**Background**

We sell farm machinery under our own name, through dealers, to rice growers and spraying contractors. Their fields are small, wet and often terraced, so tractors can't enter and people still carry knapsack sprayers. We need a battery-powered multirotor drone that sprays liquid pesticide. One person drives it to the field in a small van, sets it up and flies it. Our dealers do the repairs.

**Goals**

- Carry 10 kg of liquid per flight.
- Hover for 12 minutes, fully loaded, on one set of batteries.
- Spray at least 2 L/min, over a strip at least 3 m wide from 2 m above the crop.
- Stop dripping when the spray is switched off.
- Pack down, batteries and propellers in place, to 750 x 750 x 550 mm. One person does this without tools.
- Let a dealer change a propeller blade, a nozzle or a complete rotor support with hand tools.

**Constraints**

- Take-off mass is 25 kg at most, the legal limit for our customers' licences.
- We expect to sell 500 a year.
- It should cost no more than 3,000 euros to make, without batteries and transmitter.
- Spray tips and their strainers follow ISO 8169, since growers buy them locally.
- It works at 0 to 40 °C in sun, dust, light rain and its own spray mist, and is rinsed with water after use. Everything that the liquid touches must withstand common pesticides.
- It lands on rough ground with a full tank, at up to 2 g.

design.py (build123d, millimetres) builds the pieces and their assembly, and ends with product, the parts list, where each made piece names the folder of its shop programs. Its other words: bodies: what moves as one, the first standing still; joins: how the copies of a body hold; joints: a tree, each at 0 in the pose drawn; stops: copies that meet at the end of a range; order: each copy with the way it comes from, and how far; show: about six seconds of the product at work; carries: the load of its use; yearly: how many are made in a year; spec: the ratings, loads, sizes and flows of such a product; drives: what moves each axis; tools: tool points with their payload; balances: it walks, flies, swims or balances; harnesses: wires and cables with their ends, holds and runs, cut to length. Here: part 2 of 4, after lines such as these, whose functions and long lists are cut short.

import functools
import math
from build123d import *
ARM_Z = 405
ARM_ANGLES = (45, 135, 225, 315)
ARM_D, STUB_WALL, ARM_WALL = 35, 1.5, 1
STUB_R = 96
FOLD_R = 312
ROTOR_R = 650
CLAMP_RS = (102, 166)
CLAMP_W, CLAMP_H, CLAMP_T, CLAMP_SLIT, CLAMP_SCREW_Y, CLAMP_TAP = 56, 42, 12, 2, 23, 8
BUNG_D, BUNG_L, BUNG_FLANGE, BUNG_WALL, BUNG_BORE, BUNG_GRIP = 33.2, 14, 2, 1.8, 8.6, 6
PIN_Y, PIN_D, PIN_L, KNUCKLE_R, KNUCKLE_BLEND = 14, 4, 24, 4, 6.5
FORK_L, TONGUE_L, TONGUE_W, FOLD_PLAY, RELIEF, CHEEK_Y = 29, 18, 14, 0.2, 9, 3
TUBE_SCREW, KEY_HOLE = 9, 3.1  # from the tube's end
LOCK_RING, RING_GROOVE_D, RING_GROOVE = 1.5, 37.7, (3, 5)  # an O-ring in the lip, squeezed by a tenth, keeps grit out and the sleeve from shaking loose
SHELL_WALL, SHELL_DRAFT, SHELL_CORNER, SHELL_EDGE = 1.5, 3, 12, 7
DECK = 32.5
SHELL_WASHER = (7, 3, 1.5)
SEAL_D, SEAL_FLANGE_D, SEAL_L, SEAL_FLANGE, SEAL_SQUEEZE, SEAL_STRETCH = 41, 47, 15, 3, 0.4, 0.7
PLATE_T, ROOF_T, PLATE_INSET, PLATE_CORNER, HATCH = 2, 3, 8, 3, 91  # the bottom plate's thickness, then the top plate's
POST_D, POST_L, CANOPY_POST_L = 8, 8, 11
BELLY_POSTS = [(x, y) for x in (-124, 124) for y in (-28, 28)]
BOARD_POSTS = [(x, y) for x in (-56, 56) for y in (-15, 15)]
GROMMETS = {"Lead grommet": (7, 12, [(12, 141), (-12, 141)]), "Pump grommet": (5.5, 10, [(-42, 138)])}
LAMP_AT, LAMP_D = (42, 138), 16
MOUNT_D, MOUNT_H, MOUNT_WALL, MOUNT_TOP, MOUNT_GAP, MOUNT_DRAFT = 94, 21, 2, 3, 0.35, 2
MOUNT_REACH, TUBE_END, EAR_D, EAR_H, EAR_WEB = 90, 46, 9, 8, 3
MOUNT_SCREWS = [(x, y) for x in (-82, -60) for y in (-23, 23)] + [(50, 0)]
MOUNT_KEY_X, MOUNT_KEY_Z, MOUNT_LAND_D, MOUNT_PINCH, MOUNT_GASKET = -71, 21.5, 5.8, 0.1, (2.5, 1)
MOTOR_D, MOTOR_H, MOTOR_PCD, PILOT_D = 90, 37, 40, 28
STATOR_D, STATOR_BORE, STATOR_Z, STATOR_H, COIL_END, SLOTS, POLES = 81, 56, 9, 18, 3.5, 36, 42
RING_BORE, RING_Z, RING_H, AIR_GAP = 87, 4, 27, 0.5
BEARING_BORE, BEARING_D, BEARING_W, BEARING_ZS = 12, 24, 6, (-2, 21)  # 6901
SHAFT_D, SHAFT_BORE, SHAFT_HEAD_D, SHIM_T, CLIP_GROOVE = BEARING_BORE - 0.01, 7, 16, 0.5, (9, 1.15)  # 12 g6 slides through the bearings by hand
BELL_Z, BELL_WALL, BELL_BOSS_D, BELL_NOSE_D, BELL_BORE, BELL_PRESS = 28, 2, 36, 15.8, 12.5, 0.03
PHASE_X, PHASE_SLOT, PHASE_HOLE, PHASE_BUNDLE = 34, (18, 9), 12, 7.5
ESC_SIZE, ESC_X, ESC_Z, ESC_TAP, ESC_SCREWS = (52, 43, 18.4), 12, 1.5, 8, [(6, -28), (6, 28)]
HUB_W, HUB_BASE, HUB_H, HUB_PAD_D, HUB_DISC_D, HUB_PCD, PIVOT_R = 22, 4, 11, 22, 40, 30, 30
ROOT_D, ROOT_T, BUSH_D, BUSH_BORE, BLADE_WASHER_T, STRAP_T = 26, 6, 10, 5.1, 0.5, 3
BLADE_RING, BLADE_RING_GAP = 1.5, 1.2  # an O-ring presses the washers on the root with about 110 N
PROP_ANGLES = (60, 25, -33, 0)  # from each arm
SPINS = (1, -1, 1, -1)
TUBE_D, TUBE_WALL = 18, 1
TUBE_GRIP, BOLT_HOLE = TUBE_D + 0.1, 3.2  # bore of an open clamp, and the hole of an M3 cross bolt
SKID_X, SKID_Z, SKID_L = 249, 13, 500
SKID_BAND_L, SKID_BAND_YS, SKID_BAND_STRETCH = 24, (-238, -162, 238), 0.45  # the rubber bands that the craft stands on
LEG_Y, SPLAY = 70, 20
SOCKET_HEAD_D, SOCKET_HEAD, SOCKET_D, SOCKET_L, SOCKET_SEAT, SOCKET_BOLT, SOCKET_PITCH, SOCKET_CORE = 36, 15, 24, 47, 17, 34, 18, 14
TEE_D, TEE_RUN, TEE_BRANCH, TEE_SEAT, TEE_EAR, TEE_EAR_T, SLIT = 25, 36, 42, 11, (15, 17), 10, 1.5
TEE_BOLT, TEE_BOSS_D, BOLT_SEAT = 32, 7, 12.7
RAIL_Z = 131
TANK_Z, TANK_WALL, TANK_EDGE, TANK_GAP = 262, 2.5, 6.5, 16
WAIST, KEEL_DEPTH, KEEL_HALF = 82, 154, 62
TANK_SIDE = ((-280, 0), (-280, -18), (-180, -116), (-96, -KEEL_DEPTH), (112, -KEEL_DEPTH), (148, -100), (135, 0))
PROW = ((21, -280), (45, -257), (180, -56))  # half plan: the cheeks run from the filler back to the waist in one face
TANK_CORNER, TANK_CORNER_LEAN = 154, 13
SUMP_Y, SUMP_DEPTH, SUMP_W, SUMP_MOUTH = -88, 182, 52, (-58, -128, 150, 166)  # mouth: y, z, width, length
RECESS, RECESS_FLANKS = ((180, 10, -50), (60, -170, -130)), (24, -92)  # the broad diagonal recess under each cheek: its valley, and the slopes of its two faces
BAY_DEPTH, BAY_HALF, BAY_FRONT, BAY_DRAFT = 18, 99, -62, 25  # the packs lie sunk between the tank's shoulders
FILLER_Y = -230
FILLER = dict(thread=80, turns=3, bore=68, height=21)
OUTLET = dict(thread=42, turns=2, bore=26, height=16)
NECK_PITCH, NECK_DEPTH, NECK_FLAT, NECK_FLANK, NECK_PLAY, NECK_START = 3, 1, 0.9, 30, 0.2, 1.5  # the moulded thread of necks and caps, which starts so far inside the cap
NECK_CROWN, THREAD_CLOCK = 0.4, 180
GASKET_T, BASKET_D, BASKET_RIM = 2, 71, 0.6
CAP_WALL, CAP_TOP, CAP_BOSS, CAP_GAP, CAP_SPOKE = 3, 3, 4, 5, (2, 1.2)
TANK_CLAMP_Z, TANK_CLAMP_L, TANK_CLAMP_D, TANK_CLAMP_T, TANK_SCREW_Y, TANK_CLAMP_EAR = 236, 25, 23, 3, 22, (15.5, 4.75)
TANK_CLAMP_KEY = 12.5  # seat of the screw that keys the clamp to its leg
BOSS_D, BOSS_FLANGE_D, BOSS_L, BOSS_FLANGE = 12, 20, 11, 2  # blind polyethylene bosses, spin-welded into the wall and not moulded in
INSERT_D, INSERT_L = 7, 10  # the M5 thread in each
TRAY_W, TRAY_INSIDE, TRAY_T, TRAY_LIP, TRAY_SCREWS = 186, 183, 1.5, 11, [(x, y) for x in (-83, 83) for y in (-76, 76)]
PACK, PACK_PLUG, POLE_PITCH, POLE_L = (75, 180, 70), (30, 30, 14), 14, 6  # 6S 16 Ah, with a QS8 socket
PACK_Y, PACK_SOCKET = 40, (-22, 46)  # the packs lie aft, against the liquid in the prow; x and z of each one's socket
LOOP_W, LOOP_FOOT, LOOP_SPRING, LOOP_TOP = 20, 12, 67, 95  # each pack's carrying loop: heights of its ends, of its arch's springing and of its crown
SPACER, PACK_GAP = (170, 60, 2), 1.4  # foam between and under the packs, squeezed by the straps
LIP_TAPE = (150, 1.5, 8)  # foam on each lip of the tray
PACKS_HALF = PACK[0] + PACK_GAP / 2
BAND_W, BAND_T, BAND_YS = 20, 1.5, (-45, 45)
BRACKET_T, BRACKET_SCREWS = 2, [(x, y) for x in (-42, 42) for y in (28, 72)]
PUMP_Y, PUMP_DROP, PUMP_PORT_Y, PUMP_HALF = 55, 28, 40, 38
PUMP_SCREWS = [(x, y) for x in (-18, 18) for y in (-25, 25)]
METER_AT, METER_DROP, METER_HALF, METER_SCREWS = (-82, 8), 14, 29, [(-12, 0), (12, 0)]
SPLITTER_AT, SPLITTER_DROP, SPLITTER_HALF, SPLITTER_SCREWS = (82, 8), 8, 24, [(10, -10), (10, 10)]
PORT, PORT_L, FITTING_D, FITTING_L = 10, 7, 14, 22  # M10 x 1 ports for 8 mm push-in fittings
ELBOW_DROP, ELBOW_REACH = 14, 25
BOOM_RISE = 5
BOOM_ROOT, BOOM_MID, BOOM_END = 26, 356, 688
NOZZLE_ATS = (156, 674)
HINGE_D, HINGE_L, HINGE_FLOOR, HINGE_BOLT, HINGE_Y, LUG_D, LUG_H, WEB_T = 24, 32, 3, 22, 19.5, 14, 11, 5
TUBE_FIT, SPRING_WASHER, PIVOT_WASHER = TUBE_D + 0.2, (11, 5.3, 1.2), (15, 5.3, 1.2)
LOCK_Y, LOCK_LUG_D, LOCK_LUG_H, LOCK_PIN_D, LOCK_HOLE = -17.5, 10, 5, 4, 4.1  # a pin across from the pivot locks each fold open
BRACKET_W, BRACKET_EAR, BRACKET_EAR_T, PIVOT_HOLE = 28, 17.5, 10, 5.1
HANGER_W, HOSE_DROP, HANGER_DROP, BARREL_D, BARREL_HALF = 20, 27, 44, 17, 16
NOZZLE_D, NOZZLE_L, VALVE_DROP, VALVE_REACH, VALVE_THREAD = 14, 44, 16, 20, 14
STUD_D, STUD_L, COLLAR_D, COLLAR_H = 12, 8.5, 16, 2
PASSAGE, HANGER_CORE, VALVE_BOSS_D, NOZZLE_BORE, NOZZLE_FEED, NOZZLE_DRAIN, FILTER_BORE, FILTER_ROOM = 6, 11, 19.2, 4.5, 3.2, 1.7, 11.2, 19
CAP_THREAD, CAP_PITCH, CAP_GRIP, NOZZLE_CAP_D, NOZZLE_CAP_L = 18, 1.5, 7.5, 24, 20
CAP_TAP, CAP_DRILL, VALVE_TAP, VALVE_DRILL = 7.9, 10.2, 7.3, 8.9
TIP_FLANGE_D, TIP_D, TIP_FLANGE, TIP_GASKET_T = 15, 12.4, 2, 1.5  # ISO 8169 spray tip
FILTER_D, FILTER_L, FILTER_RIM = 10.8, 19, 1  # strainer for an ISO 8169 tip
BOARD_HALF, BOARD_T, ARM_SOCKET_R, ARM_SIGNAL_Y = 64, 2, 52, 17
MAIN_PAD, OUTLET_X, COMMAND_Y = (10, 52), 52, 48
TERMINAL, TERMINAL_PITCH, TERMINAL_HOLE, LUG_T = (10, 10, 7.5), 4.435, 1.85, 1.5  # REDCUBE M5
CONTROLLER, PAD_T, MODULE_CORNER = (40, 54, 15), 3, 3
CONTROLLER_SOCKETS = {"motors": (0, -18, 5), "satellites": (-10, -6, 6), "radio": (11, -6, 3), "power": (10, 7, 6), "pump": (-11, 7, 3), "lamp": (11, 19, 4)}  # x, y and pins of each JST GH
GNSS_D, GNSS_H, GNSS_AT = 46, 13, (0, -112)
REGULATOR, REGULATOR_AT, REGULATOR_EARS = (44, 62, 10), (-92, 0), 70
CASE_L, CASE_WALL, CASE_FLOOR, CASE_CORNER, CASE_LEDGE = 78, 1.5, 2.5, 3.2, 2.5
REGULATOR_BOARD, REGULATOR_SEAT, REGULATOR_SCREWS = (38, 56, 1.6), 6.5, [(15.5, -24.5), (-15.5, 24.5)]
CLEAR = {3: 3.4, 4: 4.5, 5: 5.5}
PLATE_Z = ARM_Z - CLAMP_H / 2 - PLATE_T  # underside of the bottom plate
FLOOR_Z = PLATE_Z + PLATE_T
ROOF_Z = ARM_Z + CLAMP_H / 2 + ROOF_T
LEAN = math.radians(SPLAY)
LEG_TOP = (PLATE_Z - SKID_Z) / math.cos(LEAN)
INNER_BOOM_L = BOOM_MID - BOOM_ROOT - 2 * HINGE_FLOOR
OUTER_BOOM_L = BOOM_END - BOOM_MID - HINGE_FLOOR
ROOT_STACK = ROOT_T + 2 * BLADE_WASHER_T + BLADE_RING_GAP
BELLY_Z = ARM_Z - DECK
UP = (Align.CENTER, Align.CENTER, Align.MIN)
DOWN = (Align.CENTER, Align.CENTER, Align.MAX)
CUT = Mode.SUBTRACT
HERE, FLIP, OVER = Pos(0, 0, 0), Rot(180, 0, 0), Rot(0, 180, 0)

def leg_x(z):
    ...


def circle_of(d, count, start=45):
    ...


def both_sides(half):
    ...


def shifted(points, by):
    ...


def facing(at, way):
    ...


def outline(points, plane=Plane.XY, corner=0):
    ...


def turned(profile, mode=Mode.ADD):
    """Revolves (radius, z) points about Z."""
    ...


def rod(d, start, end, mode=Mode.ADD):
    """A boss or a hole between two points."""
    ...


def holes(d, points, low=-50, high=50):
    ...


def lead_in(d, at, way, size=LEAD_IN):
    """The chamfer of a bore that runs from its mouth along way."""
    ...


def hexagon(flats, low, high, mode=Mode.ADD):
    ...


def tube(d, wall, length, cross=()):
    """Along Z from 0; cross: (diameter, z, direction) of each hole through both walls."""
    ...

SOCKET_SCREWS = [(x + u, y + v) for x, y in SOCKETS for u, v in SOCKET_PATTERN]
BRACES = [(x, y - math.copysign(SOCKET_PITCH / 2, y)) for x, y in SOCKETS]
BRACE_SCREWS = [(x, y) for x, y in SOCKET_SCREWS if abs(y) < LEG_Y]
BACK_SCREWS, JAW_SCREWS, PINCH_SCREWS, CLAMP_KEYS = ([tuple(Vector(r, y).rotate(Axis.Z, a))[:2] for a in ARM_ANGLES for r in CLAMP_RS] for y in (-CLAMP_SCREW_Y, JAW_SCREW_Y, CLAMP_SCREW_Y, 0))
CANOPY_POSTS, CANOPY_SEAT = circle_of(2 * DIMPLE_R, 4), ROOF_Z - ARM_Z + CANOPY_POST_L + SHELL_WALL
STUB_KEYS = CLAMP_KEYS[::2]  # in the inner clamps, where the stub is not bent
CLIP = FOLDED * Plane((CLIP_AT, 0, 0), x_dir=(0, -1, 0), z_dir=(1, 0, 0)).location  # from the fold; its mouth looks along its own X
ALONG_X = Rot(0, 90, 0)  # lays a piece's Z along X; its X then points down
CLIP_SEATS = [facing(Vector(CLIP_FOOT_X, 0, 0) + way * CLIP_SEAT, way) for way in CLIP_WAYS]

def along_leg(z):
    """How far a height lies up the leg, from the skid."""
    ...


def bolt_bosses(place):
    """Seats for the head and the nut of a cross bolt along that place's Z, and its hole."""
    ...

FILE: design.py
def make_tee():
    """The run lies along Y, the branch along Z; a cross bolt locates each tube, and two screws across the slit clamp both."""
    with BuildPart() as part:
        rod(TEE_D, (0, -TEE_RUN / 2, 0), (0, TEE_RUN / 2, 0))
        Cylinder(TEE_D / 2 - 0.5, TEE_BRANCH, align=UP)
        with BuildSketch(Plane.YZ):
            for side in (-1, 1):
                SlotCenterPoint((side * (TEE_EAR[0] - 4), TEE_EAR[1] - 4), (side * TEE_EAR[0], TEE_EAR[1]), 10)
        extrude(amount=TEE_EAR_T / 2, both=True, taper=1)
        for side in (-1, 1):
            rod(CLEAR[3], (-TEE_D, side * TEE_EAR[0], TEE_EAR[1]), (TEE_D, side * TEE_EAR[0], TEE_EAR[1]), CUT)
        for z in (0, TEE_BOLT):
            bolt_bosses(Pos(0, 0, z) * ALONG_X)
        rod(TUBE_GRIP, (0, -TEE_RUN, 0), (0, TEE_RUN, 0), CUT)
        holes(TUBE_GRIP, [(0, 0)], low=TEE_SEAT)
        for side in (-1, 1):
            lead_in(TUBE_GRIP, (0, side * TEE_RUN / 2, 0), (0, -side, 0))
        lead_in(TUBE_GRIP, (0, 0, TEE_BRANCH), (0, 0, -1))
        Box(SLIT, 2 * TEE_RUN, TEE_BRANCH, align=UP, mode=CUT)
    return part.part


def tank_clamp_section():
    back = BOSS_FLANGE - TANK_GAP
    with BuildSketch() as sketch:
        Circle(TANK_CLAMP_D / 2)
        Polygon((back, -6), (-8, -6), (-8, 7), (back + TANK_CLAMP_T, 10), (back + TANK_CLAMP_T, TANK_SCREW_Y + 8), (back, TANK_SCREW_Y + 8), align=None)
        Rectangle(TANK_CLAMP_EAR[0] + 4.5, 2 * TANK_CLAMP_EAR[1], align=(Align.MIN, Align.CENTER))
        fillet(sketch.vertices(), 1)
        Polygon((-3, -TANK_CLAMP_KEY), (3, -TANK_CLAMP_KEY), (8, -7.5), (-8, -7.5), align=None)
        Circle(TUBE_GRIP / 2, mode=CUT)
    return sketch.sketch


def make_tank_clamp():
    """A slice of an extrusion: a slit ring on the leg, with a flange for the tank."""
    ear = TANK_CLAMP_EAR[0]
    with BuildPart() as part:
        extrude(tank_clamp_section(), TANK_CLAMP_L / 2, both=True)
        Box(2 * TUBE_D, SLIT, TANK_CLAMP_L, align=(Align.MIN, Align.CENTER, Align.CENTER), mode=CUT)
        rod(CLEAR[5], (-TANK_GAP, TANK_SCREW_Y, 0), (0, TANK_SCREW_Y, 0), CUT)
        rod(CLEAR[4], (ear, 0, 0), (ear, -10, 0), CUT)
        rod(4, (ear, 0, 0), (ear, 10, 0), CUT)
        rod(3, (0, 0, 0), (0, -TANK_CLAMP_KEY, 0), CUT)
        for side in (-1, 1):
            lead_in(TUBE_GRIP, (0, 0, side * TANK_CLAMP_L / 2), (0, 0, -side))
    return part.part


# ---------------------------------------------------------------- tank
SIDES = [Rot(0, 0, 0), Rot(0, 0, 180)]
LEGS = [side * Pos(SKID_X, y, SKID_Z) * Rot(0, -SPLAY, 0) for side in SIDES for y in (-LEG_Y, LEG_Y)]  # on the skid, Z up the leg


def up_leg(k, z):
    """The place on leg k at height z, with its Y toward the other leg of that side."""
    return LEGS[k] * Pos(0, 0, along_leg(z)) * Rot(180 * (k % 2), 0, 0)


TANK = Pos(0, 0, TANK_Z)
BAY = Pos(0, PACK_Y, -BAY_DEPTH)
TANK_CLAMPS = [up_leg(k, TANK_CLAMP_Z) for k in range(4)]
INSERTS = [*(TANK.inverse() * clamp * facing((-TANK_GAP, TANK_SCREW_Y, 0), (1, 0, 0)) for clamp in TANK_CLAMPS),
           *(BAY * Pos(x, y) for x, y in TRAY_SCREWS), *(Pos(x, y, -KEEL_DEPTH) * FLIP for x, y in BRACKET_SCREWS)]


def tank_half_width(depth):
    return leg_x(TANK_Z - depth) - TANK_GAP / math.cos(LEAN)


def tank_hull():
    """The faceted body with its prow, sump, recesses and battery bay, with sharp edges."""
    with BuildPart() as part:
        extrude(outline(both_sides([(tank_half_width(0), 0), (tank_half_width(WAIST), -WAIST), (KEEL_HALF, -KEEL_DEPTH)]), Plane.XZ), 300, both=True)
        extrude(outline(TANK_SIDE, Plane.YZ), 300, both=True, mode=Mode.INTERSECT)
        extrude(outline(both_sides([*PROW, (PROW[-1][0], 300)])), 300, both=True, mode=Mode.INTERSECT)
        for angle in ARM_ANGLES[:2]:
            split(bisect_by=Plane(Rot(0, 0, angle) * Pos(TANK_CORNER, 0, 0) * Rot(0, 90 - TANK_CORNER_LEAN, 0)), keep=Keep.BOTTOM)
        with BuildPart():  # sump
            y, z, width, length = SUMP_MOUTH
            extrude(outline(both_sides([(width / 2, z), (SUMP_W / 2, -SUMP_DEPTH)]), Plane.XZ), 300, both=True)
            extrude(outline([(y - length / 2, z), (SUMP_Y - SUMP_W / 2, -SUMP_DEPTH), (SUMP_Y + SUMP_W / 2, -SUMP_DEPTH), (y + length / 2, z)], Plane.YZ), 300, both=True, mode=Mode.INTERSECT)
        with BuildPart(mode=CUT):  # diagonal recesses
            start, run = Vector(RECESS[0]), Vector(RECESS[1]) - Vector(RECESS[0])
            roof, wall = (Vector(KEEL_DEPTH, 0).rotate(Axis.Z, angle) for angle in RECESS_FLANKS)
            extrude(outline([(0, 0), roof, roof + wall, wall], Plane(start, x_dir=Vector(0, 0, 1).cross(run), z_dir=run)), 2 * run.length, dir=run.normalized())
            mirror(about=Plane.YZ)
        with BuildPart(mode=CUT):  # battery bay, which drains toward the tail
            lean = 2 * BAY_DEPTH * math.tan(math.radians(BAY_DRAFT))
            extrude(outline(both_sides([(BAY_HALF + lean, BAY_DEPTH), (BAY_HALF, -BAY_DEPTH)]), Plane.XZ), 300, both=True)
            split(bisect_by=Plane(Pos(0, BAY_FRONT, -BAY_DEPTH) * Rot(BAY_DRAFT - 90, 0, 0)))
    return part.part


def coarse_thread(crest, way, start, turns):
    """A right-hand round-crested ridge about Z that stands outward (way 1) or inward (way -1) as far as the radius crest."""
    depth, slope = NECK_DEPTH + 0.3, math.tan(math.radians(NECK_FLANK))
    root, foot = crest - way * depth, NECK_FLAT / 2 + depth * slope
    with BuildSketch(Plane.XZ, mode=Mode.PRIVATE) as section:
        with BuildLine():
            shoulder, half = crest - way * NECK_CROWN, NECK_FLAT / 2 + NECK_CROWN * slope
            Polyline((shoulder, half), (root, foot), (root, -foot), (shoulder, -half))
            ThreePointArc((shoulder, -half), (crest, 0), (shoulder, half))
        make_face()
    turn = sweep(section.sketch, Edge.make_helix(NECK_PITCH, NECK_PITCH, crest), is_frenet=True, mode=Mode.PRIVATE)
    for k in range(turns):
        add(Pos(0, 0, start + k * NECK_PITCH) * Rot(0, 0, THREAD_CLOCK) * turn)


def neck(size, skin):
    crest = size["thread"] / 2 - NECK_PLAY
    r, top = crest - NECK_DEPTH - skin, size["height"] - skin
    with BuildPart() as part:
        if skin:
            turned([(0, -skin - 1), (r + 2.2, -skin - 1), (r, 1.2 - skin), (r, top - 1), (r - 1, top), (0, top)])
        else:
            rod(2 * r, (0, 0, -TANK_WALL), (0, 0, top))
            coarse_thread(crest, 1, CAP_GAP + NECK_START + (NECK_PITCH - NECK_PLAY) / 2, size["turns"])
    return part.part


@functools.cache
def tank_form(skin=0):
    necks = [Pos(0, FILLER_Y, 0) * neck(FILLER, skin), Pos(0, SUMP_Y, -SUMP_DEPTH) * OVER * neck(OUTLET, skin)]
    with BuildPart() as part:
        add(tank_hull())
        fillet(part.edges(), TANK_EDGE)
        if skin:
            offset(amount=-skin)
        add(necks)
    return part.part


def make_tank():
    """One moulding with both threaded necks; the necks' ends are cut open, and the wall is drilled for twelve bosses."""
    outside, inside = tank_form(), tank_form(TANK_WALL)
    with BuildPart() as part:
        add(outside)
        add(inside, mode=CUT)
        with Locations(*INSERTS):
            Cylinder(BOSS_D / 2, 2 * TANK_WALL, align=DOWN, mode=CUT)
        holes(FILLER["bore"], [(0, FILLER_Y)], low=0)
        holes(BASKET_D + 0.4, [(0, FILLER_Y)], low=FILLER["height"] - BASKET_RIM)  # the strainer's rim lies sunk, so that the gasket seals on the neck itself
        holes(OUTLET["bore"], [(0, SUMP_Y)], -SUMP_DEPTH - OUTLET["height"], -SUMP_DEPTH)
    return part.part


def screw_cap(size, depth, ribs, spokes, machined):
    """Its mouth is z = 0 and its sealing face z = depth; the gasket snaps in behind the thread, and the boss is tapped M10 x 1."""
    r = size["thread"] / 2
    out, top = r + CAP_WALL, depth + CAP_TOP
    with BuildPart() as part:
        turned([(r + 0.05, 0), (out + 0.4, 0), (out, top - 1), (out - 1, top), (8.2, top), (8, top + CAP_BOSS), (4.3, top + CAP_BOSS), (4.1, depth), (r - NECK_PLAY, depth)])
        with PolarLocations(out - 0.5, ribs, 180 / ribs):
            Cone(1.9, 1.5, top - 1.5, align=UP)
        if spokes:
            with BuildSketch(Plane.XY.offset(top)):
                with PolarLocations(r / 2 + 4, spokes):
                    SlotOverall(r - 12, CAP_SPOKE[0])
            extrude(amount=CAP_SPOKE[1], taper=10)
        coarse_thread(r - NECK_DEPTH, -1, NECK_START, size["turns"])
        if machined:
            holes(PORT, [(0, 0)])
    return part.part


SQUEEZED = 0.85 * GASKET_T
FILLER_DEPTH = FILLER["height"] + SQUEEZED - CAP_GAP
OUTLET_DEPTH = OUTLET["height"] + SQUEEZED - CAP_GAP


def make_filler_cap(machined=True):
    return screw_cap(FILLER, FILLER_DEPTH, 12, 6, machined)


def make_outlet_cap(machined=True):
    return screw_cap(OUTLET, OUTLET_DEPTH, 8, 0, machined)


def ring(outside, bore, thickness):
    return tube(outside, (outside - bore) / 2, thickness)


def make_filler_gasket():
    return ring(FILLER["thread"] - 0.6, FILLER["bore"] - 2, GASKET_T)


def make_outlet_gasket():
    return ring(OUTLET["thread"] - 0.6, OUTLET["bore"], GASKET_T)


def make_filler_strainer():
    r = FILLER["bore"] / 2 - 0.5
    with BuildPart() as part:
        turned([(BASKET_D / 2, 0), (BASKET_D / 2, BASKET_RIM), (r - 0.6, BASKET_RIM), (r - 8.5, -31.4), (0, -31.4), (0, -32), (r - 8, -32), (r, 0)])
        holes(6, [(0, 0), *circle_of(18, 6), *circle_of(36, 12)])  # the mesh
    return part.part


def make_tank_boss():
    """Its flange is welded to the tank's outside, z = 0, and its floor keeps the liquid from the screw."""
    with BuildPart() as part:
        turned([(0, BOSS_FLANGE), (BOSS_FLANGE_D / 2, BOSS_FLANGE), (BOSS_FLANGE_D / 2, 0), (BOSS_D / 2, 0), (BOSS_D / 2, 1 - BOSS_L), (BOSS_D / 2 - 1, -BOSS_L), (0, -BOSS_L)])
        holes(INSERT_D, [(0, 0)], low=BOSS_FLANGE - INSERT_L)
    return part.part


def make_tank_insert():
    """It comes moulded into its boss; the knurl is left off"""
    with BuildPart() as part:
        rod(INSERT_D, (0, 0, BOSS_FLANGE - INSERT_L), (0, 0, BOSS_FLANGE))
        holes(5, [(0, 0)])
    return part.part


def tray_plate(length):
    """The slotted sheet, flat."""
    with BuildPart() as part:
        with BuildSketch():
            Rectangle(TRAY_W, length)
            with Locations(*((side * (PACKS_HALF + 2), y) for side in (-1, 1) for y in BAND_YS)):
                SlotOverall(BAND_W + 8, 7, rotation=90, mode=CUT)
            for side in (-1, 1):
                with Locations((side * 36, 0)):
                    with GridLocations(0, 20, 1, 7):
                        SlotOverall(58, 11, rotation=side * 25, mode=CUT)
        extrude(amount=TRAY_T)
        holes(CLEAR[5], TRAY_SCREWS)
    return part.part


def make_battery_tray():
    """A lip at each end stops the packs."""
    with BuildPart() as part:
        add(tray_plate(TRAY_INSIDE - 2 * TRAY_T))
        with BuildSketch(Plane.YZ):
            with Locations((0, TRAY_LIP)):
                RectangleRounded(TRAY_INSIDE + 2 * TRAY_T, 2 * TRAY_LIP, 2 * TRAY_T)
                RectangleRounded(TRAY_INSIDE, 2 * (TRAY_LIP - TRAY_T), TRAY_T, mode=CUT)
                Rectangle(TRAY_INSIDE - 2 * TRAY_T, 2 * TRAY_LIP, mode=CUT)
                Rectangle(2 * TRAY_INSIDE, TRAY_LIP, align=(Align.CENTER, Align.MIN), mode=CUT)
        extrude(amount=TRAY_W / 2, both=True)
    return part.part


PACK_MOUTH = Pos(PACK_SOCKET[0], PACK[1] / 2, PACK_SOCKET[1]) * Rot(0, -90, 0)


def make_battery():
    """Its two-pole socket looks toward +y."""
    with BuildPart() as part:
        Box(*PACK, align=UP)
        fillet(part.edges(), 4)
        extrude(PACK_MOUTH * pack_plug_face(), POLE_L, dir=(0, -1, 0), mode=CUT)
    return part.part


def pack_plug_face():
    """One end is bevelled, so that the plug goes in one way only."""
    x, z = PACK_PLUG[0] / 2, PACK_PLUG[2] / 2
    return outline([(x, -z), (x, z), (4 - x, z), (-x, z - 4), (-x, 4 - z), (4 - x, -z)], Plane.XZ, 1.5)


def make_battery_plug():
    with BuildPart() as part:
        extrude(pack_plug_face(), PACK_PLUG[1], dir=(0, 1, 0))
    return part.part


def make_battery_loop():
    """Webbing, stuck to both ends of a pack, that stands in an arch over it."""
    with BuildPart() as part:
        with BuildSketch(Plane.YZ):
            for skin, mode in ((BAND_T, Mode.ADD), (0, CUT)):
                with Locations((0, LOOP_SPRING)):
                    Ellipse(PACK[1] / 2 + skin, LOOP_TOP - LOOP_SPRING - BAND_T + skin, mode=mode)
                    Rectangle(PACK[1] + 2 * skin, LOOP_SPRING - LOOP_FOOT, align=(Align.CENTER, Align.MAX), mode=mode)
        extrude(amount=LOOP_W / 2, both=True)
    return part.part


def make_battery_strap():
    """Round both packs and under the tray; z = 0 is the tray's underside."""
    height = PACK[2] + PACK_GAP + TRAY_T
    with BuildPart() as part:
        with BuildSketch(Plane.XZ):
            with Locations((0, height / 2)):
                RectangleRounded(2 * (PACKS_HALF + BAND_T), height + 2 * BAND_T, 1 + BAND_T)
                RectangleRounded(2 * PACKS_HALF, height, 1, mode=CUT)
            with Locations((0, height + BAND_T)):
                Rectangle(70, 2 * BAND_T)
        extrude(amount=BAND_W / 2, both=True)
    return part.part


# ---------------------------------------------------------------- pump and plumbing
UNIT_SCREWS = shifted(PUMP_SCREWS, (0, PUMP_Y)) + shifted(METER_SCREWS, METER_AT)


def make_pump_bracket():
    with BuildPart() as part:
        with BuildSketch():
            add(outline(both_sides([(50, 16), (64, -10), (100, -10), (100, 26), (52, 42), (52, 88)]), corner=6))
            with Locations((0, PUMP_Y)):
                RectangleRounded(54, 34, 8, mode=CUT)
        extrude(amount=BRACKET_T)
        holes(CLEAR[5], BRACKET_SCREWS)
        holes(CLEAR[3], UNIT_SCREWS + shifted(SPLITTER_SCREWS, SPLITTER_AT))
    return part.part


def make_pump():
    """123 x 76 x 56, along Y about its shaft: motor, crank case, diaphragm head with two push-in ports, foot."""
    with BuildPart() as part:
        rod(44, (0, -58, 0), (0, 12, 0))
        fillet(part.faces().sort_by(Axis.Y)[0].edges(), 4)
        with BuildSketch(Plane.XZ.offset(-12)):
            RectangleRounded(48, 48, 10)
        extrude(amount=-40)
        with BuildSketch(Plane.XZ.offset(-52)):
            RectangleRounded(32, 32, 5)
        extrude(amount=-13)
        for x, z in circle_of(52, 4):
            rod(5, (x, 52, z), (x, 54, z))
        rod(14, (0, PUMP_PORT_Y, 0), (0, PUMP_PORT_Y, -28))  # cap of the bypass valve
        with Locations((0, 0, PUMP_DROP)):
            Box(46, 60, 10, align=DOWN)
        rod(FITTING_D, (-PUMP_HALF, PUMP_PORT_Y, 0), (PUMP_HALF, PUMP_PORT_Y, 0))
        rod(6, (-PUMP_HALF, PUMP_PORT_Y, 0), (PUMP_HALF, PUMP_PORT_Y, 0), CUT)
        rod(29, (0, -46, 0), (0, 24, 0), CUT)
        rod(5.06, (0, -54, 0), (0, 31, 0), CUT)
        holes(4, [(0, 18)], high=0)  # weep hole of the crank case
        holes(3, PUMP_SCREWS, low=PUMP_DROP - 8)
    return part.part


def make_pump_rotor():
    """Armature, and the eccentric that works the diaphragms."""
    with BuildPart() as part:
        rod(5, (0, -53.9, 0), (0, 30.9, 0))
        rod(27, (0, -42, 0), (0, 4, 0))
        rod(16, (1.5, 14, 0), (1.5, 22, 0))
    return part.part


def make_flow_meter():
    with BuildPart() as part:
        rod(36, (0, 0, METER_DROP), (0, 0, -10))
        fillet(part.faces().sort_by(Axis.Z)[0].edges(), 3)
        rod(FITTING_D, (0, -METER_HALF, 0), (0, METER_HALF, 0))
        rod(6, (0, -METER_HALF, 0), (0, METER_HALF, 0), CUT)
        holes(3, METER_SCREWS, low=METER_DROP - 8)
    return part.part


def make_hose_tee():
    with BuildPart() as part:
        for d, mode in ((15, Mode.ADD), (6, CUT)):
            rod(d, (0, -SPLITTER_HALF, 0), (0, SPLITTER_HALF, 0), mode)
            rod(d - 0.4, (0, 0, 0), (SPLITTER_HALF, 0, 0), mode)
        for x, y in SPLITTER_SCREWS:
            rod(8, (x, y, -SPLITTER_DROP), (x, y, SPLITTER_DROP))
        holes(CLEAR[3], SPLITTER_SCREWS)
    return part.part


def port_fitting(flats, height):
    """An M10 x 1 stud under a hexagon."""
    Cylinder(PORT / 2, PORT_L, align=DOWN)
    hexagon(flats, 0, height)


def make_hose_fitting():
    with BuildPart() as part:
        port_fitting(14, 6)
        turned([(0, 6), (6.8, 6), (6.8, FITTING_L - 4), (5, FITTING_L - 4), (5, FITTING_L - 2), (7, FITTING_L - 2), (7, FITTING_L), (0, FITTING_L)])
        holes(6, [(0, 0)])
    return part.part


def make_port_plug():
    with BuildPart() as part:
        port_fitting(13, 4)
    return part.part


def make_tank_vent():
    with BuildPart() as part:
        port_fitting(15, 4)
        holes(4, [(0, 0)])
    return part.part


def make_outlet_elbow():
    with BuildPart() as part:
        port_fitting(14, 5)
        Cylinder(6.5, ELBOW_DROP + 5, align=UP)
        rod(15, (-7, 0, ELBOW_DROP), (ELBOW_REACH, 0, ELBOW_DROP))
        rod(6, (-3.5, 0, ELBOW_DROP), (ELBOW_REACH, 0, ELBOW_DROP), CUT)
        holes(5.6, [(0, 0)], high=ELBOW_DROP)
    return part.part


# ---------------------------------------------------------------- booms
def hinge_lug(x, back, machined):
    """The pivot boss beside a socket whose butt face is at x, on a web and a rib; and across from it the eye for the lock pin."""
    with Locations((x, HINGE_Y, 0)):
        Cone(LUG_D / 2, LUG_D / 2 - 0.3, LUG_H, align=UP)
    extrude(outline([(x - back, 9.5), (x - 0.5, 9.5), (x - 0.5, HINGE_Y + 4), (x - 5, HINGE_Y + 4)]), WEB_T, dir=(0, 0, 1), taper=1)
    extrude(outline([(x - 4.5, 6), (x - 1, 6), (x - 1, HINGE_Y - 3), (x - 4.5, HINGE_Y - 3)]), LUG_H - 1.5, dir=(0, 0, 1), taper=1)
    with Locations((x, HINGE_Y, 0)):
        Cone(PIVOT_HOLE / 2 - 0.35, PIVOT_HOLE / 2 - 0.2, LUG_H, align=UP, mode=CUT)
    with Locations((x, LOCK_Y, 0)):
        Cone(LOCK_LUG_D / 2, LOCK_LUG_D / 2 - 0.15, LOCK_LUG_H, align=UP)
    extrude(outline([(x - 12, -9.5), (x - 4, LOCK_Y - 2), (x - 0.5, LOCK_Y - 2), (x - 0.5, -9.5)]), LOCK_LUG_H - 0.5, dir=(0, 0, 1), taper=1)
    if machined:
        holes(PIVOT_HOLE, [(x, HINGE_Y)])
        holes(LOCK_HOLE, [(x, LOCK_Y)])


def make_boom_hinge(machined=True):
    """One half of a boom fold; a second, turned over about Y, completes it."""
    with BuildPart() as part:
        rod(HINGE_D, (-HINGE_L, 0, 0), (0, 0, 0))
        hinge_lug(0, 18, machined)
        with Locations((4 - HINGE_L, HINGE_Y / 2, 0)):
            Box(6, HINGE_Y, WEB_T)  # meets the other half's when folded
        for side in (0, 180):
            with Locations(Pos(-HINGE_BOLT, 0, 0) * Rot(side, 0, 0)):
                Cone(4.5, 4, HINGE_D / 2 + 0.5, align=UP)
        rod(TUBE_FIT, (-HINGE_L, 0, 0), (-HINGE_FLOOR, 0, 0), CUT)
        lead_in(TUBE_FIT, (-HINGE_L, 0, 0), (1, 0, 0))
        holes(BOLT_HOLE, [(-HINGE_BOLT, 0)])
        split(bisect_by=Plane.ZX.offset(LOCK_Y + 0.3 - LOCK_LUG_D / 2))  # a flat to trim the gate on
    return part.part


def make_boom_bracket(machined=True):
    """A slit ring round the rail (along Y), with the fixed half of the boom's root fold. A bolt through the rail sets the boom's rise."""
    with BuildPart() as part:
        rod(HINGE_D, (0, 0, 0), (BOOM_ROOT, 0, 0))
        stop = BOOM_ROOT + HINGE_Y - HINGE_D / 2  # the folded boom's socket meets this tab
        extrude(outline([(BOOM_ROOT - 3, HINGE_Y + 3), (BOOM_ROOT + 5, HINGE_Y + 3), (stop, HINGE_Y + 9), (stop, HINGE_Y + 16), (BOOM_ROOT + 2, HINGE_Y + 16)]), WEB_T - 2, dir=(0, 0, 1))
        hinge_lug(BOOM_ROOT, 16, machined)
        with Locations(ALONG_X):
            Cone(TUBE_D / 2 - 0.3, TUBE_D / 2, BOOM_ROOT, align=UP, mode=CUT)
        rod(TEE_D, (0, -BRACKET_W / 2, 0), (0, BRACKET_W / 2, 0))
        with BuildSketch():
            with Locations((4 - BRACKET_EAR, 0)):
                RectangleRounded(19, 16, 4)
        extrude(amount=BRACKET_EAR_T / 2, both=True, taper=1)
        bolt_bosses(Pos(0, 0, 0))
        rod(TUBE_GRIP, (0, -BRACKET_W, 0), (0, BRACKET_W, 0), CUT)
        for side in (-1, 1):
            lead_in(TUBE_GRIP, (0, side * BRACKET_W / 2, 0), (0, -side, 0))
        with Locations((-BRACKET_EAR, 0, 0)):
            Box(2 * BRACKET_EAR, BRACKET_W, SLIT, mode=CUT)
        holes(CLEAR[4], [(-BRACKET_EAR, 0)])
    return part.part


INNER_BOOM_HOLES = [(3.2, HINGE_BOLT - HINGE_FLOOR, (1, 0, 0)), (3.2, NOZZLE_ATS[0] - BOOM_ROOT - HINGE_FLOOR, (0, 1, 0)), (3.2, INNER_BOOM_L - HINGE_BOLT + HINGE_FLOOR, (1, 0, 0))]
OUTER_BOOM_HOLES = [INNER_BOOM_HOLES[0], (3.2, NOZZLE_ATS[1] - BOOM_MID - HINGE_FLOOR, (0, 1, 0))]


def make_inner_boom():
    return tube(TUBE_D, TUBE_WALL, INNER_BOOM_L, INNER_BOOM_HOLES)


def make_outer_boom():
    return tube(TUBE_D, TUBE_WALL, OUTER_BOOM_L, OUTER_BOOM_HOLES)


def make_nozzle_hanger(machined=True):
    """A ring on the boom (along X) above a tee: two M10 x 1 ports for hoses, and an M12 x 1 port for the nozzle."""
    with BuildPart() as part:
        rod(TEE_D, (-HANGER_W / 2, 0, 0), (HANGER_W / 2, 0, 0))
        rod(8, (0, -TEE_D / 2 - 0.2, 0), (0, TEE_D / 2 + 0.2, 0))
        with Locations((0, 0, -HOSE_DROP)):
            Box(HANGER_W - 2, WEB_T, HOSE_DROP, align=UP)
            with BuildSketch(Plane.XZ):
                with Locations((0, -HOSE_DROP / 2)):
                    Rectangle(3, HOSE_DROP)
        extrude(amount=6.5, both=True, taper=1)
        rod(BARREL_D + 1, (-BARREL_HALF, 0, -HOSE_DROP), (BARREL_HALF, 0, -HOSE_DROP))
        rod(BARREL_D, (0, 0, -HOSE_DROP), (0, 0, -HANGER_DROP))
        rod(TUBE_FIT, (-HANGER_W, 0, 0), (HANGER_W, 0, 0), CUT)
        lead_in(TUBE_FIT, (-HANGER_W / 2, 0, 0), (1, 0, 0))
        rod(PORT - 1, (-BARREL_HALF, 0, -HOSE_DROP), (BARREL_HALF, 0, -HOSE_DROP), CUT)
        holes(STUD_D - 1, [(0, 0)], high=HANGER_CORE - HANGER_DROP)
        holes(PASSAGE, [(0, 0)], high=-HOSE_DROP)
        if machined:
            rod(3.2, (0, -TEE_D, 0), (0, TEE_D, 0), CUT)
            for port, size in zip(HANGER_PORTS, HANGER_THREADS):
                with Locations(port):
                    Cylinder(size / 2, PORT_L + 2, align=DOWN, mode=CUT)
    return part.part


HANGER_PORTS = [facing((-BARREL_HALF, 0, -HOSE_DROP), (-1, 0, 0)), facing((BARREL_HALF, 0, -HOSE_DROP), (1, 0, 0)), facing((0, 0, -HANGER_DROP), (0, 0, -1))]
HANGER_THREADS = (PORT, PORT, STUD_D)


def nozzle_profile(machined):
    r, top, low = NOZZLE_D / 2, STUD_D / 2, CAP_THREAD / 2
    stem = [(COLLAR_D / 2, 0), (COLLAR_D / 2, -COLLAR_H), (r, -COLLAR_H - 1), (r, -VALVE_DROP - 3), (r + 1, -VALVE_DROP - 5), (r + 1, 11 - NOZZLE_L), (low, 9 - NOZZLE_L)]
    if not machined:
        return [(0, STUD_L), (top, STUD_L), (top, 0), *stem, (low, -NOZZLE_L), (0, -NOZZLE_L)]
    return [(0, STUD_L), (top - 0.6, STUD_L), (top, STUD_L - 0.6), (top, 1.5), (top - 0.7, 1.5), (top - 0.7, 0), *stem, (low, 1 - NOZZLE_L), (low - 1, -NOZZLE_L), (0, -NOZZLE_L)]


def make_nozzle_body(machined=True):
    """The liquid comes down into the ring round the valve's seat, and leaves through the seat toward the tip."""
    across = lambda x, rise=0: (-x, 0, rise - VALVE_DROP)
    with BuildPart() as part:
        turned(nozzle_profile(machined))
        with Locations(facing(across(0), (-1, 0, 0))):
            Cone(VALVE_BOSS_D / 2, VALVE_BOSS_D / 2 - 0.3, VALVE_REACH, align=UP)
        with Locations(facing(across(5), (-1, 0, 0))):
            Cone(VALVE_THREAD / 2 - 0.7, VALVE_THREAD / 2 - 0.55, VALVE_REACH - 5, align=UP, mode=CUT)
        rod(6, across(4), across(8))
        rod(3, across(0), across(8), CUT)
        rod(2.6, across(0, 4.8), across(6, 4.8), CUT)
        holes(NOZZLE_BORE, [(0, 0)], low=NOZZLE_FEED - VALVE_DROP)
        holes(NOZZLE_BORE, [(0, 0)], high=NOZZLE_DRAIN - VALVE_DROP)
        holes(FILTER_BORE, [(0, 0)], high=FILTER_ROOM - NOZZLE_L)
        if machined:
            rod(VALVE_THREAD - 1, across(VALVE_REACH - VALVE_DRILL), across(VALVE_REACH), CUT)
            rod(VALVE_THREAD, across(VALVE_REACH - VALVE_TAP), across(VALVE_REACH), CUT)
    return part.part

TIP_SQUEEZED = 0.85 * TIP_GASKET_T
TIP_STACK = FILTER_RIM + 2 * TIP_SQUEEZED + TIP_FLANGE  # a gasket on each side of the filter's rim


def make_nozzle_cap(machined=True):
    """Its mouth is z = 0."""
    r, seat = NOZZLE_CAP_D / 2, CAP_GRIP + TIP_STACK
    with BuildPart() as part:
        turned([(0, 0), (r, 0), (r - 0.4, seat + 1), (9.2, seat + 4), (8.7, NOZZLE_CAP_L), (0, NOZZLE_CAP_L)])
        with BuildSketch():
            SlotOverall(NOZZLE_CAP_D + 8, 3.5)
        extrude(amount=seat, taper=2)
        turned([(0, 0), (8.2, 0), (8, seat), (TIP_D / 2 + 0.25, seat), (TIP_D / 2 + 0.45, NOZZLE_CAP_L), (0, NOZZLE_CAP_L)], CUT)
        if machined:
            holes(CAP_THREAD - CAP_PITCH, [(0, 0)], high=CAP_DRILL)
            holes(CAP_THREAD, [(0, 0)], high=CAP_TAP)
    return part.part


def make_tip_gasket():
    return ring(TIP_FLANGE_D, FILTER_BORE, TIP_GASKET_T)


def make_stud_gasket():
    return ring(COLLAR_D, STUD_D - 0.4, TIP_GASKET_T)


def make_valve_gasket():
    return ring(VALVE_BOSS_D - 0.6, VALVE_THREAD - 0.4, TIP_GASKET_T)


def make_tip_filter():
    r = FILTER_D / 2
    with BuildPart() as part:
        turned([(r - 1, FILTER_RIM), (TIP_FLANGE_D / 2, FILTER_RIM), (TIP_FLANGE_D / 2, 0), (r, 0), (r - 0.8, -FILTER_L), (0, -FILTER_L), (0, 1 - FILTER_L), (r - 1.8, 1 - FILTER_L)])
        with Locations((0, 0, -4)):
            Box(FILTER_D, 2, FILTER_L, align=DOWN, mode=CUT)
    return part.part


def make_spray_tip():
    with BuildPart() as part:
        turned([(3, 0), (TIP_FLANGE_D / 2, 0), (TIP_FLANGE_D / 2, TIP_FLANGE), (TIP_D / 2, TIP_FLANGE), (TIP_D / 2, 13), (4, 15), (0.75, 15), (0.75, 11), (3, 9)])
        extrude(outline([(0, 12), (1.2, 15), (-1.2, 15)], Plane.YZ), 6, both=True, mode=CUT)
    return part.part


def make_drip_valve():
    """Spring and diaphragm in a screw-in cap; drawn lifted 1 mm off its seat, as when spraying."""
    with BuildPart() as part:
        nose = 9 - VALVE_REACH - TIP_SQUEEZED
        turned([(0, nose), (4, nose), (4, -PORT_L), (VALVE_THREAD / 2, -PORT_L), (VALVE_THREAD / 2, 0), (11, 0), (11, 8), (7, 9), (7, 14), (0, 14)])
        holes(3, circle_of(23.5, 12))
    return part.part


# ---------------------------------------------------------------- electronics
def make_power_board():
    with BuildPart() as part:
        with BuildSketch():
            RegularPolygon(BOARD_HALF, 8, major_radius=False, rotation=22.5)
        extrude(amount=BOARD_T)
        holes(3.2, BOARD_POSTS)
        for pad in both_sides([MAIN_PAD]):
            holes(5.3, [pad])
            holes(TERMINAL_HOLE, shifted([(u * TERMINAL_PITCH, v * TERMINAL_PITCH) for u in (-1, 0, 1) for v in (-1, 0, 1) if u or v], pad))
    return part.part


def make_power_terminal():
    with BuildPart() as part:
        Box(*TERMINAL, align=UP)
        holes(5, [(0, 0)])
    return part.part


def make_regulator_board():
    with BuildPart() as part:
        Box(*REGULATOR_BOARD, align=UP)
        holes(2.4, REGULATOR_SCREWS)
    return part.part


def case_pocket(ledges):
    """Plan of the room for the board, or of the room under it between the two ledges that it is screwed to."""
    with BuildSketch() as sketch:
        Rectangle(REGULATOR[0] - 2 * CASE_WALL, REGULATOR[1] - 2 * CASE_WALL)
        if ledges:
            x, y = REGULATOR_SCREWS[0]
            with Locations(*(side * Pos(x - CASE_LEDGE, y + CASE_LEDGE) for side in SIDES)):
                Rectangle(20, 20, align=(Align.MIN, Align.MAX), mode=CUT)
        fillet(sketch.vertices(), CASE_CORNER)
    return sketch.sketch


def make_regulator_case():
    """The regulator's heat sink."""
    width, _, height = REGULATOR
    with BuildPart() as part:
        Box(*REGULATOR, align=UP)
        Box(width, CASE_L, CASE_FLOOR, align=UP)
        for ledges, floor in ((False, REGULATOR_SEAT), (True, CASE_FLOOR)):
            extrude(Pos(0, 0, floor) * case_pocket(ledges), height, mode=CUT)
        holes(2, REGULATOR_SCREWS)
        holes(CLEAR[3], [(0, side * REGULATOR_EARS / 2) for side in (-1, 1)])
    return part.part


def module(size):
    with BuildPart() as part:
        with BuildSketch():
            RectangleRounded(*size[:2], MODULE_CORNER)
        extrude(amount=size[2])
    return part.part


def make_flight_controller():
    with BuildPart() as part:
        add(module(CONTROLLER))
        for x, y, pins in CONTROLLER_SOCKETS.values():
            with Locations((x, y, CONTROLLER[2])):
                Box(1.25 * pins + 1.6, 4.5, 3.2, align=DOWN, mode=CUT)
    return part.part


def make_controller_pad():
    return module((CONTROLLER[0] - 4, CONTROLLER[1] - 4, PAD_T))


def make_battery_spacer():
    return module(SPACER)


def make_lip_tape():
    with BuildPart() as part:
        Box(*LIP_TAPE, align=(Align.CENTER, Align.MAX, Align.MAX))
    return part.part


def make_satellite_receiver():
    with BuildPart() as part:
        Cylinder(GNSS_D / 2, GNSS_H, align=UP)
        fillet(part.faces().sort_by(Axis.Z)[-1].edges(), 5)
    return part.part


def make_status_lamp():
    """Its flange is bonded inside the belly, and its lens looks out."""
    with BuildPart() as part:
        turned([(0, 6), (12, 6), (12, 0), (LAMP_D / 2, 0), (LAMP_D / 2, -3), (LAMP_D / 2 - 3, -6), (0, -6)])
    return part.part


def grommet(name):
    bore, hole = (d / 2 for d in GROMMETS[name][:2])
    groove, lip = hole + SEAL_SQUEEZE, 1.35 * hole
    with BuildPart() as part:
        turned([(bore, -2), (lip - 1, -2), (lip, 0), (groove, 0), (groove, SHELL_WALL), (lip, SHELL_WALL), (lip - 1, SHELL_WALL + 2), (bore, SHELL_WALL + 2)])
    return part.part


def make_phase_grommet():
    """Seals the motor's leads into the top of the mount, from inside."""
    bore, seat = PHASE_BUNDLE / 2, PHASE_HOLE / 2 + SEAL_SQUEEZE / 2
    with BuildPart() as part:
        turned([(bore + 0.5, -1), (seat + 1.5, -1), (seat + 1.5, 0), (seat, 0), (seat, MOUNT_TOP), (bore, MOUNT_TOP), (bore, 0)])
    return part.part


# ---------------------------------------------------------------- standard parts
@functools.cache
def cap_screw(d, length):
    with BuildPart() as part:
        Cylinder(d / 2, length, align=DOWN)
        Cylinder({2: 3.8, 3: 5.5, 4: 7, 5: 8.5}[d] / 2, d, align=UP)
        hexagon({2: 1.5, 3: 2.5, 4: 3, 5: 4}[d], d / 2, d, CUT)
    return part.part


@functools.cache
def button_screw(d, length):
    with BuildPart() as part:
        turned([(0, -length), (d / 2, -length), (d / 2, 0), (0.95 * d, 0), (0.9 * d, 0.2 * d), (0.45 * d, 0.55 * d), (0, 0.55 * d)])
        hexagon(0.62 * d, 0.2 * d, d, CUT)
    return part.part


@functools.cache
def lock_nut(d):
    flats, height, collar = {3: (5.5, 2.4, 4), 4: (7, 3.2, 5), 5: (8, 4.7, 6.2)}[d]
    with BuildPart() as part:
        hexagon(flats, 0, height)
        Cylinder(flats / 2 - 0.2, collar, align=UP)
        holes(d, [(0, 0)])
    return part.part


def o_ring(bore, cord):
    with BuildPart() as part:
        Torus((bore + cord) / 2, cord / 2)
    return part.part


def bearing_ring(inner):
    """The row of balls is drawn as a collar of the inner ring"""
    with BuildPart() as part:
        shoulder, balls, edge, face = (7.9, 10.4, 1.8, BEARING_BORE / 2) if inner else (8.2, 10.5, 1.78, BEARING_D / 2)
        turned([(face, 0), (shoulder, 0), (shoulder, edge), (balls, edge), (balls, BEARING_W - edge), (shoulder, BEARING_W - edge), (shoulder, BEARING_W), (face, BEARING_W)])
    return part.part


def make_boom_pin():
    """z = 0 is the underside of its knob; the sprung ball near its tip is left off"""
    r, length = LOCK_PIN_D / 2, 2 * LOCK_LUG_H + 3
    with BuildPart() as part:
        turned([(0, -length), (r - 0.6, -length), (r, 1 - length), (r, 0), (4, 0), (4, 2), (2.5, 4), (2.5, 9), (5, 11), (5, 13), (0, 14)])
    return part.part


def make_fold_pin():
    with BuildPart() as part:
        Cylinder(PIN_D / 2, PIN_L, align=UP)
        chamfer(part.edges().filter_by(GeomType.CIRCLE), 0.4)
    return part.part


def make_key_screw():
    with BuildPart() as part:
        Cylinder(1.5, 5, align=DOWN)
        hexagon(1.5, -2, 0, CUT)
    return part.part


def make_shaft_clip():
    with BuildPart() as part:
        add(ring(18.5, 9, 1.1))
        Box(20, 7.6, 4, align=(Align.MIN, Align.CENTER, Align.CENTER), mode=CUT)
    return part.part


# ---------------------------------------------------------------- where every copy stands
def each(frames, *places):
    return [frame * place for frame in frames for place in places]


def at_height(points, z, turn=Rot(0, 0, 0)):
    return [Pos(x, y, z) * turn for x, y in points]


def lift(z):
    return Pos(0, 0, z)


ARMS = [lift(ARM_Z) * Rot(0, 0, angle) for angle in ARM_ANGLES]
SHELL_SEATS = at_height(BELLY_POSTS, ARM_Z - DECK, FLIP) + at_height(CANOPY_POSTS, ARM_Z + CANOPY_SEAT)
CLAMPS = each(ARMS, *(Pos(r, 0, 0) for r in CLAMP_RS))
FOLDS = each(ARMS, Pos(FOLD_R, 0, 0))
MOUNTS = each(ARMS, Pos(ROTOR_R, 0, 0))
MOTORS = each(MOUNTS, lift(MOUNT_H))
ROTORS = [motor * Rot(0, 0, angle) for motor, angle in zip(MOTORS, PROP_ANGLES)]
HUBS = each(ROTORS, lift(MOTOR_H))
ROOTS = each(HUBS, *(side * Pos(PIVOT_R, 0, HUB_H) for side in SIDES))
BLADES = each(ROOTS, lift(BLADE_WASHER_T + ROOT_T / 2))
TEES = LEGS + [up_leg(k, RAIL_Z) * Rot(-90, 0, 0) for k in range(4)]
SKID_ENDS = each(SIDES, *(facing((SKID_X, end * SKID_L / 2, SKID_Z), (0, end, 0)) for end in (-1, 1)))
FILLER_AT, OUTLET_AT = TANK * Pos(0, FILLER_Y, 0), TANK * Pos(0, SUMP_Y, -SUMP_DEPTH) * OVER
ELBOW = OUTLET_AT * lift(CAP_GAP + OUTLET_DEPTH + CAP_TOP + CAP_BOSS)
TRAY = TANK * BAY * lift(BOSS_FLANGE)
PACKS = [TRAY * Pos(side * (PACK[0] + PACK_GAP) / 2, 0, TRAY_T + PACK_GAP) for side in (1, -1)]
BRACKET_Z = TANK_Z - KEEL_DEPTH - BOSS_FLANGE - BRACKET_T
PUMP, METER, SPLITTER = Pos(0, PUMP_Y, BRACKET_Z - PUMP_DROP), Pos(*METER_AT, BRACKET_Z - METER_DROP), Pos(*SPLITTER_AT, BRACKET_Z - SPLITTER_DROP)
BOOMS = each(SIDES, Pos(leg_x(RAIL_Z), 0, RAIL_Z) * Rot(0, -BOOM_RISE, 0))
BRACKETS = [BOOMS[0], BOOMS[1] * FLIP]  # both booms fold toward the tail
BOOM_FOLDS = each(BRACKETS, Pos(BOOM_ROOT, 0, 0), Pos(BOOM_MID, 0, 0) * FLIP)
BOOM_PINS, BOOM_LOCKS = ([Location((fold * Pos(0, y, 0)).position, BOOMS[k // 2].orientation) for k, fold in enumerate(BOOM_FOLDS)] for y in (HINGE_Y, LOCK_Y))
CROSS_BOLTS = each(TEES, ALONG_X, lift(TEE_BOLT) * ALONG_X) + BOOMS
BOOM_BOLTS = each(BOOMS, *(Pos(x, 0, 0) for x in (BOOM_ROOT + HINGE_BOLT, BOOM_MID - HINGE_BOLT, BOOM_MID + HINGE_BOLT)))
HANGERS = each(BOOMS, *(Pos(x, 0, 0) for x in NOZZLE_ATS))
NOZZLES = each(HANGERS, lift(-HANGER_DROP - TIP_SQUEEZED))
MOUTHS = each(NOZZLES, lift(-NOZZLE_L) * FLIP)
VALVE_PORTS = each(NOZZLES, facing((-VALVE_REACH, 0, -VALVE_DROP), (-1, 0, 0)))
BOARD_Z = FLOOR_Z + POST_L
CONTROLLER_Z = BOARD_Z + BOARD_T + PAD_T
CASE = Pos(*REGULATOR_AT, FLOOR_Z)
PLACES = {
    "Bottom plate": [lift(PLATE_Z)],
    "Top plate": [lift(ROOF_Z - ROOF_T)],
    "Canopy": [lift(ARM_Z)],
    "Lower shell": [lift(ARM_Z) * OVER],
    "Nose tape": [lift(ARM_Z)],
    "Tail tape": [lift(ARM_Z)],
    "Side tape": each(SIDES, lift(ARM_Z)),
    "Post": at_height(BELLY_POSTS, PLATE_Z, FLIP) + at_height(BOARD_POSTS, FLOOR_Z),
    "Canopy post": at_height(CANOPY_POSTS, ROOF_Z),
    "Post screw": at_height(BELLY_POSTS, FLOOR_Z) + at_height(BOARD_POSTS, PLATE_Z, FLIP) + at_height(CANOPY_POSTS, ROOF_Z - ROOF_T, FLIP),
    "Shell washer": SHELL_SEATS,
    "Shell screw": each(SHELL_SEATS, lift(0.9 * SHELL_WASHER[2])),
    "Lead grommet": at_height(GROMMETS["Lead grommet"][2], BELLY_Z),
    "Pump grommet": at_height(GROMMETS["Pump grommet"][2], BELLY_Z),
    "Arm clamp": CLAMPS,
    "Plate screw": at_height(BACK_SCREWS + PINCH_SCREWS, PLATE_Z, FLIP) + at_height(BACK_SCREWS + JAW_SCREWS, ROOF_Z),
    "Clamp screw": at_height(PINCH_SCREWS, ROOF_Z - ROOF_T),
    "Arm seal": each(ARMS, Pos(CLAMP_RS[1] + CLAMP_T / 2, 0, 0) * ALONG_X),
    "Arm stub": each(ARMS, Pos(STUB_R, 0, 0) * ALONG_X),
    "Fold fork": FOLDS,
    "Fold tongue": FOLDS,
    "Fold pin": each(FOLDS, Pos(0, PIN_Y, -PIN_L / 2)),
    "Arm tube": each(FOLDS, Pos(TONGUE_L, 0, 0) * ALONG_X),
    "Cable bung": each(ARMS, facing((STUB_R, 0, 0), (1, 0, 0)), facing((ROTOR_R - TUBE_END - BUNG_FLANGE, 0, 0), (-1, 0, 0))),
    "Arm key": at_height(STUB_KEYS, ROOF_Z - ROOF_T) + each(MOUNTS, Pos(MOUNT_KEY_X, 0, MOUNT_KEY_Z)),
    "Tube screw": each(FOLDS, *(turn * Pos(-FORK_L - TUBE_SCREW, 0, ARM_D / 2) for turn in (HERE, FLIP))),
    "Key screw": each(FOLDS, *(turn * Pos(TONGUE_L + TUBE_SCREW, 0, ARM_D / 2 - 0.1) for turn in (HERE, FLIP))),
    "Sleeve ring": each(FOLDS, Pos(TONGUE_L + sum(RING_GROOVE) / 2, 0, 0) * ALONG_X),
    "Lock sleeve": each(FOLDS, Pos(-FORK_L, 0, 0) * ALONG_X),
    "Arm clip": each(FOLDS, CLIP),
    "Clip screw": each(FOLDS, *CLIP_SEATS),
    "Motor mount": MOUNTS,
    "Mount cover": each(MOUNTS, FLIP),
    "Mount gasket": each(MOUNTS, lift(-MOUNT_GAP)),
    "Phase grommet": each(MOUNTS, Pos(PHASE_X, 0, MOUNT_H - MOUNT_TOP)),
    "Mount screw": each(MOUNTS, *at_height(MOUNT_SCREWS, -EAR_H, FLIP)),
    "Speed controller": each(MOUNTS, lift(ESC_Z)),
    "Heat pad": each(MOUNTS, Pos(ESC_X, 0, MOUNT_WALL - MOUNT_H)),
    "Controller screw": each(MOUNTS, *at_height(ESC_SCREWS, ESC_Z - 2, FLIP)),
    "Motor screw": each(MOTORS, *at_height(circle_of(MOTOR_PCD, 4), -MOUNT_TOP, FLIP)),
    "Motor base": MOTORS,
    "Stator": each(MOTORS, lift(STATOR_Z)),
    "Bearing outer ring": each(MOTORS, *map(lift, BEARING_ZS)),
    "Bearing inner ring": each(MOTORS, *map(lift, BEARING_ZS)),
    "Preload washer": each(ROTORS, lift(BELL_Z) * FLIP),
    "Motor shaft": ROTORS,
    "Shaft shim": each(ROTORS, lift(BEARING_ZS[0]) * FLIP),
    "Shaft clip": each(ROTORS, lift(BEARING_ZS[0] - SHIM_T) * FLIP),
    "Rotor bell": ROTORS,
    "Flux ring": each(ROTORS, lift(RING_Z)),
    "Magnet ring": each(ROTORS, lift(STATOR_Z)),
    "Propeller hub": HUBS,
    "Hub screw": each(HUBS, *at_height(circle_of(HUB_PCD, 4), HUB_BASE)),
    "Blade bush": ROOTS,
    "Blade washer": each(ROOTS, HERE, lift(BLADE_WASHER_T + ROOT_T)),
    "Blade ring": each(ROOTS, lift(ROOT_STACK - BLADE_RING_GAP + BLADE_RING / 2)),
    "Blade CCW": [place for k, place in enumerate(BLADES) if SPINS[k // 2] > 0],
    "Blade CW": [place for k, place in enumerate(BLADES) if SPINS[k // 2] < 0],
    "Hub strap": each(HUBS, lift(HUB_H + ROOT_STACK)),
    "Blade bolt": each(ROOTS, lift(ROOT_STACK + STRAP_T)),
    "Leg socket": each(LEGS, lift(LEG_TOP)),
    "Socket screw": at_height([spot for spot in SOCKET_SCREWS if spot not in BRACE_SCREWS], FLOOR_Z),
    "Socket seal": each(LEGS, lift(LEG_TOP)),
    "Leg brace": at_height(BRACES, FLOOR_Z),
    "Brace screw": at_height(BRACE_SCREWS, ROOF_Z),
    "Leg": each(LEGS, lift(TEE_SEAT)),
    "Leg bolt": [leg * facing((0, end * SOCKET_D / 2, LEG_TOP - SOCKET_BOLT), (0, end, 0)) for leg, end in zip(LEGS, (-1, 1) * 2)],
    "Leg nut": [leg * facing((0, end * SOCKET_D / 2, LEG_TOP - SOCKET_BOLT), (0, end, 0)) for leg, end in zip(LEGS, (1, -1) * 2)],
    "Tee": TEES,
    "Tee screw": each(TEES, *(facing((TEE_EAR_T / 2, side * TEE_EAR[0], TEE_EAR[1]), (1, 0, 0)) for side in (-1, 1))),
    "Tee nut": each(TEES, *(facing((-TEE_EAR_T / 2, side * TEE_EAR[0], TEE_EAR[1]), (-1, 0, 0)) for side in (-1, 1))),
    "Cross bolt": each(CROSS_BOLTS, lift(BOLT_SEAT)),
    "Cross nut": each(CROSS_BOLTS, FLIP * lift(BOLT_SEAT)),
    "Rail": each(TEES[4::2], lift(TEE_SEAT)),
    "Skid": each(LEGS[::2], Pos(0, LEG_Y + SKID_L / 2, 0) * Rot(90, 0, 0)),
    "Skid band": [facing((side * SKID_X, y, SKID_Z), (0, y, 0)) for side in (1, -1) for y in SKID_BAND_YS],
    "Tube plug": SKID_ENDS + each(BOOMS, Pos(BOOM_END, 0, 0) * ALONG_X),
    "Tank clamp": TANK_CLAMPS,
    "Tank clamp screw": each(TANK_CLAMPS, facing((TANK_CLAMP_EAR[0], -TANK_CLAMP_EAR[1], 0), (0, -1, 0))),
    "Tank clamp key": each(TANK_CLAMPS, facing((0, -TANK_CLAMP_KEY, 0), (0, -1, 0))),
    "Tank": [TANK],
    "Tank boss": each([TANK], *INSERTS),
    "Tank insert": each([TANK], *INSERTS),
    "Tank screw": [TANK * insert * lift(BOSS_FLANGE + (TANK_CLAMP_T, TRAY_T, BRACKET_T)[k // 4]) for k, insert in enumerate(INSERTS)],
    "Filler strainer": [FILLER_AT * lift(FILLER["height"] - BASKET_RIM)],
    "Filler gasket": [FILLER_AT * lift(FILLER["height"])],
    "Filler cap": [FILLER_AT * lift(CAP_GAP)],
    "Tank vent": [FILLER_AT * lift(CAP_GAP + FILLER_DEPTH + CAP_TOP + CAP_BOSS)],
    "Outlet gasket": [OUTLET_AT * lift(OUTLET["height"])],
    "Outlet cap": [OUTLET_AT * lift(CAP_GAP)],
    "Outlet elbow": [ELBOW],
    "Battery tray": [TRAY],
    "Lip tape": [TRAY * side * Pos(0, TRAY_INSIDE / 2, TRAY_LIP) for side in SIDES],
    "Battery": PACKS,
    "Battery loop": PACKS,
    "Battery plug": each(PACKS, PACK_MOUTH * Pos(0, -POLE_L, 0)),
    "Battery spacer": [TRAY * Plane((-PACK_GAP / 2, 0, TRAY_T + PACK[2] / 2), x_dir=(0, 1, 0), z_dir=(1, 0, 0)).location, *each(PACKS, lift(-PACK_GAP) * Rot(0, 0, 90))],
    "Battery strap": [TRAY * Pos(0, y) for y in BAND_YS],
    "Pump bracket": [lift(BRACKET_Z)],
    "Pump": [PUMP],
    "Pump rotor": [PUMP],
    "Flow meter": [METER],
